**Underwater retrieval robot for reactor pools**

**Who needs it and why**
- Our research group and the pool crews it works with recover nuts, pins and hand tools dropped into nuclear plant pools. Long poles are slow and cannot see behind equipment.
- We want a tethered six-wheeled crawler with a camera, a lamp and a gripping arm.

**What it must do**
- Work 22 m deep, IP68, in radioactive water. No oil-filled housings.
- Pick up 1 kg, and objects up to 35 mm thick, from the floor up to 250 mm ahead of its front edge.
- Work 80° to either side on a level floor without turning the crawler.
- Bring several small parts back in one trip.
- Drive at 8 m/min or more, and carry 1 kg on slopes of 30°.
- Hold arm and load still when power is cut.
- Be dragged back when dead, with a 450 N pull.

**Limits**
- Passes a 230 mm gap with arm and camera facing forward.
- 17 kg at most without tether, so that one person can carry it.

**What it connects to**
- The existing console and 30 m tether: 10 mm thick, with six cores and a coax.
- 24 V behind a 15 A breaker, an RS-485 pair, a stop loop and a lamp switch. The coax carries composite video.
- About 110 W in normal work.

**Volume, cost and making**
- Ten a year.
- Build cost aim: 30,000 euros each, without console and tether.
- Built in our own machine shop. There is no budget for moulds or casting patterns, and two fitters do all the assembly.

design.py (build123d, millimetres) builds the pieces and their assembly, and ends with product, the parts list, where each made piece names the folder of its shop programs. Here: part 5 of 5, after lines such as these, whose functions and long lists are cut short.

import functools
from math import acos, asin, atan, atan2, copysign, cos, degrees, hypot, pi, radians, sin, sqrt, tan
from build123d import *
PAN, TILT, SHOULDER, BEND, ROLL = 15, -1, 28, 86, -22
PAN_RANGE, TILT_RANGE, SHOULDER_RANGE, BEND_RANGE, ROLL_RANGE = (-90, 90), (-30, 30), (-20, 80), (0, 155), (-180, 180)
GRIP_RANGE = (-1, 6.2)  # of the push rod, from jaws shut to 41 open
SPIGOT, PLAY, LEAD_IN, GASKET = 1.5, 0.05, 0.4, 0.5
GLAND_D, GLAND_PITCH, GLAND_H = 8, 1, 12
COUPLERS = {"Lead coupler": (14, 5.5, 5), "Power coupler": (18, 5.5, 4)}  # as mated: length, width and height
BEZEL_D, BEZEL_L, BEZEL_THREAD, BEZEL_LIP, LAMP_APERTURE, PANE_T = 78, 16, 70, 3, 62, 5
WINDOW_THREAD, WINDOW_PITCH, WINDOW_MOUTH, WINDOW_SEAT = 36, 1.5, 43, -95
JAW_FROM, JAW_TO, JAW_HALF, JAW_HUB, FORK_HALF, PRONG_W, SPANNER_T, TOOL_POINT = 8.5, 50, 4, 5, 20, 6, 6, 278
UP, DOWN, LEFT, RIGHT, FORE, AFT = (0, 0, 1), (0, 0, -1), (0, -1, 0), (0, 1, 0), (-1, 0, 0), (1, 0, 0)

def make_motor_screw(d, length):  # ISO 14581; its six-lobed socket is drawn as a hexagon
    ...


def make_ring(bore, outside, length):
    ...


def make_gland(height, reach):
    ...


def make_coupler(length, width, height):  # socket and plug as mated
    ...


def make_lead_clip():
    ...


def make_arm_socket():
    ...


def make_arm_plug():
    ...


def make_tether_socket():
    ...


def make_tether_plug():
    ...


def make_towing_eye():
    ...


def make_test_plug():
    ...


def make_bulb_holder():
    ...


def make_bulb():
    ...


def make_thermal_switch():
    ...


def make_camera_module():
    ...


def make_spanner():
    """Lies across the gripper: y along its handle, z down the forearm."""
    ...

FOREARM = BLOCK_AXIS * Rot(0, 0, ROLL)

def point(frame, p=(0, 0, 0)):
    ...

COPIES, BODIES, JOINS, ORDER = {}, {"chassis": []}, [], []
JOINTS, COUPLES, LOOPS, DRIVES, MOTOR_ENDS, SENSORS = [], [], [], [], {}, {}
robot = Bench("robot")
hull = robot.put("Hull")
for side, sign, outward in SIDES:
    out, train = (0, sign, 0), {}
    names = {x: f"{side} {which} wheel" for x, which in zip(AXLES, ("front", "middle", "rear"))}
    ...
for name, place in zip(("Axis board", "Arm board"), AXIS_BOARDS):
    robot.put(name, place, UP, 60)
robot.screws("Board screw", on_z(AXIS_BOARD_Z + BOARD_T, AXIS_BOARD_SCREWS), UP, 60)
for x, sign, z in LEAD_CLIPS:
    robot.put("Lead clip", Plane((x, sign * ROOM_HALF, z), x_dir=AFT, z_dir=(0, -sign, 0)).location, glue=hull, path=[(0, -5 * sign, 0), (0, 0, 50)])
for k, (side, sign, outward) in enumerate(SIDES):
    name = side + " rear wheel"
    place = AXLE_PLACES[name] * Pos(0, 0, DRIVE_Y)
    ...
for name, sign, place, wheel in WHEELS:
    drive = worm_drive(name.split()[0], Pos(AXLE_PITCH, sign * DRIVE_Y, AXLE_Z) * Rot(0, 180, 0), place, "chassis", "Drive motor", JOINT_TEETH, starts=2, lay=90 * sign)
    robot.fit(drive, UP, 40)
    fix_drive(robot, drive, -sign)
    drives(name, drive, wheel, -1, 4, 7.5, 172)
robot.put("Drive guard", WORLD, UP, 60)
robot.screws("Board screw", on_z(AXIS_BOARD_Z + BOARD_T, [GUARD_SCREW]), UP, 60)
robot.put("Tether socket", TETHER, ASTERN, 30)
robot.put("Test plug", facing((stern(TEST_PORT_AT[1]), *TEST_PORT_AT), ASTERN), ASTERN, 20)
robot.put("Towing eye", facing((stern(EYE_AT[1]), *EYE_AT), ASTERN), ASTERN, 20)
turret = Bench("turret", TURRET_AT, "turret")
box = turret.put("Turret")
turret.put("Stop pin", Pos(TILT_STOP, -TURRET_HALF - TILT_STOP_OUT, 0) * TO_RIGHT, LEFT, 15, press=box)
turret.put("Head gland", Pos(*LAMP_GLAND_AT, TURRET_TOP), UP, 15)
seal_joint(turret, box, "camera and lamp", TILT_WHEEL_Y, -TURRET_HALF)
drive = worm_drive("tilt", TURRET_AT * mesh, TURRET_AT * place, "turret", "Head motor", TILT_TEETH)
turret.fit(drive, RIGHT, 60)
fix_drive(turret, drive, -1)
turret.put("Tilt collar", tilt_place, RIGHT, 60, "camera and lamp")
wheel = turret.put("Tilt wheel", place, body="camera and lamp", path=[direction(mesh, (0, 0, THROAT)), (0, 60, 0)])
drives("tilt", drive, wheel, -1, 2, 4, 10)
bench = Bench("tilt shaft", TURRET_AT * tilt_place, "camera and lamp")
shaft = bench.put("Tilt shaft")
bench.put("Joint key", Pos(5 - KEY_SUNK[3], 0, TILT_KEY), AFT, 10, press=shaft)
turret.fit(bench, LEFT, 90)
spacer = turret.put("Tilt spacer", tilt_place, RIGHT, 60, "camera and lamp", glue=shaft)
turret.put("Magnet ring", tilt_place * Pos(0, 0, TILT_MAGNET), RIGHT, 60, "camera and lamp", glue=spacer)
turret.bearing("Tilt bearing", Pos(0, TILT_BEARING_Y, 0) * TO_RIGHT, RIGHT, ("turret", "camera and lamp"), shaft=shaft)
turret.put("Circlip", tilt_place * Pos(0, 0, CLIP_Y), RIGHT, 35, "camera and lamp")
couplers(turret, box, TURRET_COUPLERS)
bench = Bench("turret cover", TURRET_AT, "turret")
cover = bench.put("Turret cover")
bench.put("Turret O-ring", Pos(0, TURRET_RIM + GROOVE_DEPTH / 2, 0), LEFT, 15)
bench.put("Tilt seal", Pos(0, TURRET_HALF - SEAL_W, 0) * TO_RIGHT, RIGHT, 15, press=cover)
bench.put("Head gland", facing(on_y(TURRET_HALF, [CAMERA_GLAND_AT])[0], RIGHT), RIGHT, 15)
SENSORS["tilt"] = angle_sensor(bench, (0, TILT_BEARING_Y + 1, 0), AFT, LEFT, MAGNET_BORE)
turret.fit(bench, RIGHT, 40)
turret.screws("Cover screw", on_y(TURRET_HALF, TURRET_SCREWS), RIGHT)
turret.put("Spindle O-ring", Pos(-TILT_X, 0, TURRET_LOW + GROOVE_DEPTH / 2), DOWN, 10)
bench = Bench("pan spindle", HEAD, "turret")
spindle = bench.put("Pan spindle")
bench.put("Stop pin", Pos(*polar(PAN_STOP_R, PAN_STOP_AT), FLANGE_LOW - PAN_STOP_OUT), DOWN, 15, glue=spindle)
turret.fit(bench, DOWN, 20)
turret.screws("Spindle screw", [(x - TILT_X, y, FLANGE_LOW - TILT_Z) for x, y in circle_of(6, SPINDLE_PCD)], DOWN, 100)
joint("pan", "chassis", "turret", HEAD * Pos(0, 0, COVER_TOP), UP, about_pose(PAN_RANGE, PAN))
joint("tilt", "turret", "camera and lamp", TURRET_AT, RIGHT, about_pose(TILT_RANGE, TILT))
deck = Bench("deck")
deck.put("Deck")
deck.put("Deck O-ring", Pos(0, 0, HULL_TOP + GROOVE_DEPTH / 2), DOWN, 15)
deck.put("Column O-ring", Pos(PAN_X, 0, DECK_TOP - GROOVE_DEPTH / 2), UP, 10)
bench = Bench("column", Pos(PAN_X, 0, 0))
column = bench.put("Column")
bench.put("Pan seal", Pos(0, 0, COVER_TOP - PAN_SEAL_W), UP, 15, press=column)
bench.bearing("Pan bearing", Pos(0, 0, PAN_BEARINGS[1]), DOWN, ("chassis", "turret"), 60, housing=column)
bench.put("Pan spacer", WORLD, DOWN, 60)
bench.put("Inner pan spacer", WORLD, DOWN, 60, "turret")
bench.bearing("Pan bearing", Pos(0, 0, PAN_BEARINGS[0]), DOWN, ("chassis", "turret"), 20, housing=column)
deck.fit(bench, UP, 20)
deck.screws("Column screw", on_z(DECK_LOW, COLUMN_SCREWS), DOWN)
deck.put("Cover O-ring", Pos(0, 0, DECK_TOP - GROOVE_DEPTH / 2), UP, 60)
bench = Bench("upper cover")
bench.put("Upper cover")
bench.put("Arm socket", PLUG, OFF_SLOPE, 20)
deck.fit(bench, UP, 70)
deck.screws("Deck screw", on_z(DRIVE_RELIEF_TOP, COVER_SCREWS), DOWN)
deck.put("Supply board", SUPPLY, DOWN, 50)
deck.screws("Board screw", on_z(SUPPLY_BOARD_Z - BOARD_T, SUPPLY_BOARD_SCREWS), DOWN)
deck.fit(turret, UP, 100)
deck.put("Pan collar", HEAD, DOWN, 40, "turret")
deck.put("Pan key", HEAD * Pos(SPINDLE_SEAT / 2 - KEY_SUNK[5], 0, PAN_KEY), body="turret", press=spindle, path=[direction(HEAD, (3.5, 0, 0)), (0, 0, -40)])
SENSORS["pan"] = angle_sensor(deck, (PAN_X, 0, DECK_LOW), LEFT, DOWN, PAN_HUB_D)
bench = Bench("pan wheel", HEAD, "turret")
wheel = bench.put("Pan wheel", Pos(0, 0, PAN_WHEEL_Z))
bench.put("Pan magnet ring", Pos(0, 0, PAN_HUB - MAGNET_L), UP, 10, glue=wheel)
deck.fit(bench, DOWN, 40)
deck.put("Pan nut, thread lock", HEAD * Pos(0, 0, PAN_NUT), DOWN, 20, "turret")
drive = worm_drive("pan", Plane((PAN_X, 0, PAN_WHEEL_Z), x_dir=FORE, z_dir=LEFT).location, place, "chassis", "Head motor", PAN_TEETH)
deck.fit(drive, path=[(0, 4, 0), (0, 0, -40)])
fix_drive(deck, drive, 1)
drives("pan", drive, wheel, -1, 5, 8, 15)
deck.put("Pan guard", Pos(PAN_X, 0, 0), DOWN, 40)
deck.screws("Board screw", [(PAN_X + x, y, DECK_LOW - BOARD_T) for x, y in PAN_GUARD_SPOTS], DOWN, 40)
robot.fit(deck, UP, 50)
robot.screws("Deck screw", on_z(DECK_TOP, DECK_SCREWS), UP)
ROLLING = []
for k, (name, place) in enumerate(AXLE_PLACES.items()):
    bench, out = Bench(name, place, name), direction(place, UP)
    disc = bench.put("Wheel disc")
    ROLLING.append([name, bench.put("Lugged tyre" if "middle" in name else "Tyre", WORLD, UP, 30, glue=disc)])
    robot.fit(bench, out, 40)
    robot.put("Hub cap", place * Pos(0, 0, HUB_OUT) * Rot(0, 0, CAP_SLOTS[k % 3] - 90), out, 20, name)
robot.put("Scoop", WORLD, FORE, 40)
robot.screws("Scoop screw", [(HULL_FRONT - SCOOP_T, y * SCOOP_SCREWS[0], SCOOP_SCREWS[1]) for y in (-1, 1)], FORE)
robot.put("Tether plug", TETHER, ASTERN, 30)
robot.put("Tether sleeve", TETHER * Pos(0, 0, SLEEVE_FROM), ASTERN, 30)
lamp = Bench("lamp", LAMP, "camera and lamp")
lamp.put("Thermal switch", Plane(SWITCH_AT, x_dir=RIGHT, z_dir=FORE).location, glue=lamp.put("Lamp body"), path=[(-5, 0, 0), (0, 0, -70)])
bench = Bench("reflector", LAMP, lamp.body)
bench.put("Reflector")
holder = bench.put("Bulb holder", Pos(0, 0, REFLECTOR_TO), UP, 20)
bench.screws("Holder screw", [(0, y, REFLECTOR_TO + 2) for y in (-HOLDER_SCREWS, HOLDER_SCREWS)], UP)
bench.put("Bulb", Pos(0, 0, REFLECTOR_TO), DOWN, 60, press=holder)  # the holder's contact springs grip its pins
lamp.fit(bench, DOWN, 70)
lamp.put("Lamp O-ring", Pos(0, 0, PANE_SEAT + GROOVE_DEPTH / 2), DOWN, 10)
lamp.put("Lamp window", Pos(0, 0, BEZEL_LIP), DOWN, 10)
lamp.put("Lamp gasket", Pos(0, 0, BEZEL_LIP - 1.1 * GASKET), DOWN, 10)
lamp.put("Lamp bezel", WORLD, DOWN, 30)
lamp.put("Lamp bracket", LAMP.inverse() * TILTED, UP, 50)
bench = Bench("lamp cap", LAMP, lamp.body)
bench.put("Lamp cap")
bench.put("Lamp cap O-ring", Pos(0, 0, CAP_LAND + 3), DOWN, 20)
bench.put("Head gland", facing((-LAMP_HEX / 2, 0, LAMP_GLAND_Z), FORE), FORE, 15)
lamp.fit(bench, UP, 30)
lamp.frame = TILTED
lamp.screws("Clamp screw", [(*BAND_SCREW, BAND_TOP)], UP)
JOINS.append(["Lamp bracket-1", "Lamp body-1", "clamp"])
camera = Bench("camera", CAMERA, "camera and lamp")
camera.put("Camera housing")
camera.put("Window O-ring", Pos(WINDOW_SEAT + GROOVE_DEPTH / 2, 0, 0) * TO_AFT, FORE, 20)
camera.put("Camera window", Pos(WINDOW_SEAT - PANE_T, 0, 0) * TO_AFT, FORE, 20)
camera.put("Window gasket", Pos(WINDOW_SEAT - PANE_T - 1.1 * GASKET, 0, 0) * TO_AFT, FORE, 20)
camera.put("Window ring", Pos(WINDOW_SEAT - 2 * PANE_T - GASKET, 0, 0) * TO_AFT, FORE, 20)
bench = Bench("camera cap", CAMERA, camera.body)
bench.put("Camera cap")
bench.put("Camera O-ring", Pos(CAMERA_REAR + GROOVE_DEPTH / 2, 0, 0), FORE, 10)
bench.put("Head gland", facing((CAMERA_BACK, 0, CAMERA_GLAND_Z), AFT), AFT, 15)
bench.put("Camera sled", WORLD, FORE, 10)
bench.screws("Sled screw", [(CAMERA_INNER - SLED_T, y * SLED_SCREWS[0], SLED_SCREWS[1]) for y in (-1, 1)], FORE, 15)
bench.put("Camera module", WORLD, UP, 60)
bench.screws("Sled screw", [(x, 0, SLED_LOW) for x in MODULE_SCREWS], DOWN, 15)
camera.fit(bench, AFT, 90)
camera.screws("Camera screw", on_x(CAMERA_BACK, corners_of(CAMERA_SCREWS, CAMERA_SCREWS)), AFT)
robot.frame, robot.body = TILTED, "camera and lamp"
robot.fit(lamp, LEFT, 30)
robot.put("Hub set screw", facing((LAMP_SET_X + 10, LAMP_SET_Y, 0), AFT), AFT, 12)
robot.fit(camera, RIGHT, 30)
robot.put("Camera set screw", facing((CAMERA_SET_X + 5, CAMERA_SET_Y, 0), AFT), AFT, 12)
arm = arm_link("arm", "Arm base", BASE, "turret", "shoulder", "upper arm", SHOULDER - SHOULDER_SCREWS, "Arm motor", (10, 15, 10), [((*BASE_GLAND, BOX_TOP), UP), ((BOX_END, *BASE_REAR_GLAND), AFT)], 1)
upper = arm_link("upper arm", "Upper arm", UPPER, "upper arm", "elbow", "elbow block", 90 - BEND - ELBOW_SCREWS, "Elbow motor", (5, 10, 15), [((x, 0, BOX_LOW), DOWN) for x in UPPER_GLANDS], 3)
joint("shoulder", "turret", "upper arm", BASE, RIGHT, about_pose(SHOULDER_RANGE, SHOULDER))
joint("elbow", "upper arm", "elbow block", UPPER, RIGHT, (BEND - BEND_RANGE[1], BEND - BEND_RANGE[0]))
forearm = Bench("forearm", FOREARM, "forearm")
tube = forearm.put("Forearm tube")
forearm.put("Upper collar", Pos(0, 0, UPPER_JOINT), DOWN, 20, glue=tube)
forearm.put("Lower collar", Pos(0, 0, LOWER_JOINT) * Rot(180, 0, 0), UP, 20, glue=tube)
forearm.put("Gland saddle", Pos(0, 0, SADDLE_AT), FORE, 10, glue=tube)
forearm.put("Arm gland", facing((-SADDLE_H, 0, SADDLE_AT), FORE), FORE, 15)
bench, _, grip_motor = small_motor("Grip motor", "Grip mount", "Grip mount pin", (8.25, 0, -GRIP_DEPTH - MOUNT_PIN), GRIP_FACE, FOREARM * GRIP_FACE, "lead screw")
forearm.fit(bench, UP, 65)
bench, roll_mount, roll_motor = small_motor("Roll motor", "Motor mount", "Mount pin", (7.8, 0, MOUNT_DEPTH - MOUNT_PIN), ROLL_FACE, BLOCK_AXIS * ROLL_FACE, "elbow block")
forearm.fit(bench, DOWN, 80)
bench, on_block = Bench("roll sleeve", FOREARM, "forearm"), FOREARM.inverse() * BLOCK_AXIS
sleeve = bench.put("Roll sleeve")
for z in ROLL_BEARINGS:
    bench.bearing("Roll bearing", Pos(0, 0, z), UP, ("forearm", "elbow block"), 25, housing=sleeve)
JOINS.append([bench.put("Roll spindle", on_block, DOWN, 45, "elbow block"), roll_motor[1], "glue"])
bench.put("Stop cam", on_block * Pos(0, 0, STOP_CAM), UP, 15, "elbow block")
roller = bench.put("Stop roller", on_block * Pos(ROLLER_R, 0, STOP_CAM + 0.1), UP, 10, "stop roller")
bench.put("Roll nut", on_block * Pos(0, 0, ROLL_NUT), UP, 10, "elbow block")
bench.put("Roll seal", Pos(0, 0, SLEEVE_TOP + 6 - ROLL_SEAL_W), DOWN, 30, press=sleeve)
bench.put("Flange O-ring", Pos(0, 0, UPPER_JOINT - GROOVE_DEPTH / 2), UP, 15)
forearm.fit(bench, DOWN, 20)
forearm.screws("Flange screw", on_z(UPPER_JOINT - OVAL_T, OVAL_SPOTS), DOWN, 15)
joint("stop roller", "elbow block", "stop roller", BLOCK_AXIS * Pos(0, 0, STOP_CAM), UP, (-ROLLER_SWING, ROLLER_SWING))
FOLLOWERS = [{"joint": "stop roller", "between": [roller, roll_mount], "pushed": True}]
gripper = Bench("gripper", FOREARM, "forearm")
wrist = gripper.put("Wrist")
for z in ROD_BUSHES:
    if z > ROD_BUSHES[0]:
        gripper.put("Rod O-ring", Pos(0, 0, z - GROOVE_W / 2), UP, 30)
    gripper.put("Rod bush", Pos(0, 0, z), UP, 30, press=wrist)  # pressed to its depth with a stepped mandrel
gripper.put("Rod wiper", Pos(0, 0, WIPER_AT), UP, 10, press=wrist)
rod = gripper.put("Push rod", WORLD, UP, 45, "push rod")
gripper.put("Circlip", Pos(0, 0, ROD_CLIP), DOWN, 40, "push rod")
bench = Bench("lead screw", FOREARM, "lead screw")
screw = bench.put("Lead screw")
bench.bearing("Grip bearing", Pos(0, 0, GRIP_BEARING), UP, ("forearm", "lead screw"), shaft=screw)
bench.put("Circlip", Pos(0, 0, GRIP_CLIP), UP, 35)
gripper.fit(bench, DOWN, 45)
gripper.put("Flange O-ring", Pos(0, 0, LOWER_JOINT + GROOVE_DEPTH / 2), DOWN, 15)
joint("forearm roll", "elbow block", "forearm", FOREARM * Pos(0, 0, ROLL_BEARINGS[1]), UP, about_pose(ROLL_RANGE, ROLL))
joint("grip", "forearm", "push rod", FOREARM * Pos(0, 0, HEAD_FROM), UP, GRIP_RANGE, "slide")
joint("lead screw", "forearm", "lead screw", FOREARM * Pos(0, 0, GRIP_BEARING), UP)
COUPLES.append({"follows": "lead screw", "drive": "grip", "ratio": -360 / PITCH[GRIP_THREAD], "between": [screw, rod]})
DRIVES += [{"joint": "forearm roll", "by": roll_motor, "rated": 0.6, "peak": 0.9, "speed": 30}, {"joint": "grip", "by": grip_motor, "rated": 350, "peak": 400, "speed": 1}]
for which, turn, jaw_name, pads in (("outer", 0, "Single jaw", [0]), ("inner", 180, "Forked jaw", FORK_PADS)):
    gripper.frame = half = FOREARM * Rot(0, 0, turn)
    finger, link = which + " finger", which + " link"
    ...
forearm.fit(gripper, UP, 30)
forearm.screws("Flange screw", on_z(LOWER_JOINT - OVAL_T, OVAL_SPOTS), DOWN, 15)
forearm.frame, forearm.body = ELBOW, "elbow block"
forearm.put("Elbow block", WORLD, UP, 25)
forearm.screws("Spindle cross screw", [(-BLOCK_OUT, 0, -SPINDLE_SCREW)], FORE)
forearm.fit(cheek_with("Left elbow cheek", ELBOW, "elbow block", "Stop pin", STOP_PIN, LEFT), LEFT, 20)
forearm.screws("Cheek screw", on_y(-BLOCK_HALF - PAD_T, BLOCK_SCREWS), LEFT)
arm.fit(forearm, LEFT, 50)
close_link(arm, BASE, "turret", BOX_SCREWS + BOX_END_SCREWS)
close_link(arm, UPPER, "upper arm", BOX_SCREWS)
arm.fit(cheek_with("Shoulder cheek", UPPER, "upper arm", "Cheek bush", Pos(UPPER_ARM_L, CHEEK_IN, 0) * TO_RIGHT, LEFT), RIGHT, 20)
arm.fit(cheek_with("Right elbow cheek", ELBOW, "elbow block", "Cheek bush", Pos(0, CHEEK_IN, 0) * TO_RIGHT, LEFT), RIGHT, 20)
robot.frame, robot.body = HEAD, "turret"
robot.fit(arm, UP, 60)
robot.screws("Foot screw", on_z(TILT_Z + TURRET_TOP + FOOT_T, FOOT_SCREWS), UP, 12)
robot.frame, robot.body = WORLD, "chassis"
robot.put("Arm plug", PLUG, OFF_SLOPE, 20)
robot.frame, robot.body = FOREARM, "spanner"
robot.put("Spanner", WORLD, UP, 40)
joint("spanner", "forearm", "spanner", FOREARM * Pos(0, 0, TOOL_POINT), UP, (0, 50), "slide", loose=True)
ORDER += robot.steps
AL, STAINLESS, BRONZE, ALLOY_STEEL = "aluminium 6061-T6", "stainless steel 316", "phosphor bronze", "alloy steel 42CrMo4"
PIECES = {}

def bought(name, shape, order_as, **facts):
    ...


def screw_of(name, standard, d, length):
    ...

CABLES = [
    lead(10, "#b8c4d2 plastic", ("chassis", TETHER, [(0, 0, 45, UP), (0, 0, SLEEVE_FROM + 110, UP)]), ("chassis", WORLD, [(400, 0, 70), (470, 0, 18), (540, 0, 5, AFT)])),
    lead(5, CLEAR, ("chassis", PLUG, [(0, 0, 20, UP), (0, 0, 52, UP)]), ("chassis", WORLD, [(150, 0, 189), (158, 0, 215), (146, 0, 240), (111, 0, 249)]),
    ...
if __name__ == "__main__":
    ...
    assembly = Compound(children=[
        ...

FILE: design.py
        *screw_of("Base screw", "ISO10642", 4, 18),  # Base screw
        *bought("Motor screw", make_motor_screw(2, 5), "countersunk screw ISO 14581 M2 x 5", material="stainless steel 304", finish="stainless steel"),  # Motor screw
        *screw_of("Sensor screw", "ISO4762", 2, 6),  # Sensor screw
        *screw_of("Adapter screw", "ISO4762", 2, 8),  # Adapter screw
        *screw_of("Holder screw", "ISO4762", 2.5, 6),  # Holder screw
        *screw_of("Board screw", "ISO4762", 3, 6),  # Board screw
        *screw_of("Sled screw", "ISO4762", 3, 6),  # Sled screw
        *screw_of("Flange screw", "ISO4762", 3, 8),  # Flange screw
        *screw_of("Camera screw", "ISO4762", 3, 12),  # Camera screw
        *screw_of("Bracket screw", "ISO4762", 4, 18),  # Bracket screw
        *screw_of("Foot screw", "ISO4762", 4, 8),  # Foot screw
        *screw_of("Scoop screw", "ISO4762", 4, 8),  # Scoop screw
        *screw_of("Clamp screw", "ISO4762", 4, 20),  # Clamp screw
        *screw_of("Shaft screw", "ISO7380", 5, 8),  # Shaft screw
        *screw_of("Camera set screw", "ISO4026", 4, 5),  # Camera set screw
        *screw_of("Hub set screw", "ISO4026", 4, 10),  # Hub set screw
        *bought("Arm gland", make_gland(GLAND_H, 3), "cable gland M8 x 1, IP68, black, with its seals", material="PA6", finish="black plastic"),  # Arm gland
        *bought("Head gland", make_gland(GLAND_H - 3, 7.5), "cable gland M8 x 1, long thread, IP68, stainless, with its seals", material=STAINLESS, finish="stainless steel"),  # Head gland
        *bought("Lead coupler", make_coupler(*COUPLERS["Lead coupler"]), "keyed wire-to-wire plug and socket, 6 crimp contacts, 1 A, on an adhesive pad", material="PA6", finish="black plastic", grams=0.6),  # Lead coupler
        *bought("Power coupler", make_coupler(*COUPLERS["Power coupler"]), "keyed wire-to-wire plug and socket, 2 crimp contacts, 3 A, on an adhesive pad", material="PA6", finish="red plastic", grams=0.6),  # Power coupler
        *bought("Lead clip", make_lead_clip(), "self-adhesive cable clip for 6 mm", material="PA6", finish="white plastic"),  # Lead clip
        *bought("Arm socket", make_arm_socket(), "keyed underwater bulkhead socket M14 x 1, 19 pins, 2 A, with its O-ring", material=STAINLESS, finish="stainless steel", grams=22),  # Arm socket
        *bought("Arm plug", make_arm_plug(), "keyed underwater cable plug, 19 pins, 2 A", material=STAINLESS, finish="stainless steel", grams=40),  # Arm plug
        *bought("Tether socket", make_tether_socket(), "keyed underwater bulkhead socket M20 x 1.5, 6 pins and coax, 15 A, with its O-ring", material=STAINLESS, finish="stainless steel", grams=90),  # Tether socket
        *bought("Tether plug", make_tether_plug(), "keyed underwater cable plug, 6 pins and coax, 15 A", material=AL, finish="#b8c4d2 anodised aluminium", grams=130),  # Tether plug

        *bought("Towing eye", make_towing_eye(), "eye bolt M6", material=STAINLESS, finish="stainless steel"),  # Towing eye
        *bought("Test plug", make_test_plug(), "screw plug DIN 908 M8 x 1 with bonded seal", material=STAINLESS, finish="stainless steel"),  # Test plug
        *bought("Lamp window", make_ring(0, BEZEL_THREAD - 2, PANE_T), "toughened borosilicate window 68 x 5", material="glass", finish="clear"),  # Lamp window
        *bought("Camera window", make_ring(0, WINDOW_THREAD - 2, PANE_T), "lead glass window 34 x 5", material="glass", finish="clear"),  # Camera window
        *bought("Lamp gasket", make_ring(LAMP_APERTURE + 1, BEZEL_THREAD - 2, 1.2 * GASKET), "flat gasket 63 x 68 x 0.6", material="silicone rubber", finish="grey rubber"),  # Lamp gasket
        *bought("Window gasket", make_ring(30, WINDOW_THREAD - 2, 1.2 * GASKET), "flat gasket 30 x 34 x 0.6", material="silicone rubber", finish="grey rubber"),  # Window gasket
        *bought("Bulb", make_bulb(), "halogen capsule GY6.35 24 V 35 W", material="glass", finish="clear", grams=3),  # Bulb
        *bought("Bulb holder", make_bulb_holder(), "ceramic lamp holder GY6.35 with leads", material="ceramic", finish="white", grams=8),  # Bulb holder
        *bought("Thermal switch", make_thermal_switch(), "bimetal thermal cut-out 60 C, 5 A, 15 x 7 x 3.5, with leads", material="ceramic", finish="white", grams=2),  # Thermal switch
        *bought("Camera module", make_camera_module(), "zoom block camera 12 V 2 W, composite video, zoom and focus by RS-485", material=AL, finish="black plastic", grams=95),  # Camera module
        *bought("Spanner", make_spanner(), "stubby adjustable spanner 110 mm", material="steel C45", finish="chrome", prop=True),  # Spanner
    ])

    product = {
        "name": "Six-wheeled underwater retrieval robot with arm",
        "yearly": 10,
        "pieces": PIECES,
        "bodies": BODIES,
        "joins": JOINS,
        "joints": JOINTS,
        "loops": LOOPS,
        "couples": COUPLES,
        "followers": FOLLOWERS,
        "drives": DRIVES,
        "rolls": {"along": [-1, 0, 0], "wheels": ROLLING},
        "tools": [{"on": "Single jaw-1", "at": point(FOREARM, (SPANNER_T / 2, 0, TOOL_POINT)), "payload_kg": 1}],
        "cables": CABLES,
        # The programs ream these pin holes singly, and the fitter runs the reamer through both pieces again
        "tolerances": {"together": [["Bell crank", "Single jaw"], ["Bell crank", "Forked jaw"], *(["Worm bracket", holder] for holder in ("Hull", "Deck", "Turret", "Arm base", "Upper arm"))]},
        "order": ORDER,
        "show": [
            {"light": True, "seconds": 0.3},
            {"move": {"roll": 150, "pan": -60, "tilt": -10}, "seconds": 1.4},
            {"move": {"shoulder": -4, "forearm roll": 110}, "seconds": 1},
            {"move": {"pan": -PAN, "shoulder": 20, "tilt": 8, "forearm roll": -ROLL}, "seconds": 1.2},
            {"move": {"elbow": BEND - BEND_RANGE[1], "tilt": -5}, "seconds": 1},
            {"move": {"shoulder": 4.4}, "seconds": 0.6},
            {"move": {"grip": GRIP_RANGE[1]}, "seconds": 0.5},
            {"move": {"spanner": 25}, "seconds": 0.3},
        ],
        "spec": {"grams": 13800, "volts": 24, "watts": 110, "ip": 68, "use": "wet", "depth_m": 22,
                 "loads": [{"joint": "shoulder", "newton_metres": 10}, {"joint": "elbow", "newton_metres": 5}, {"on": "Towing eye-1", "newtons": 450, "way": list(AFT)}]},
    }
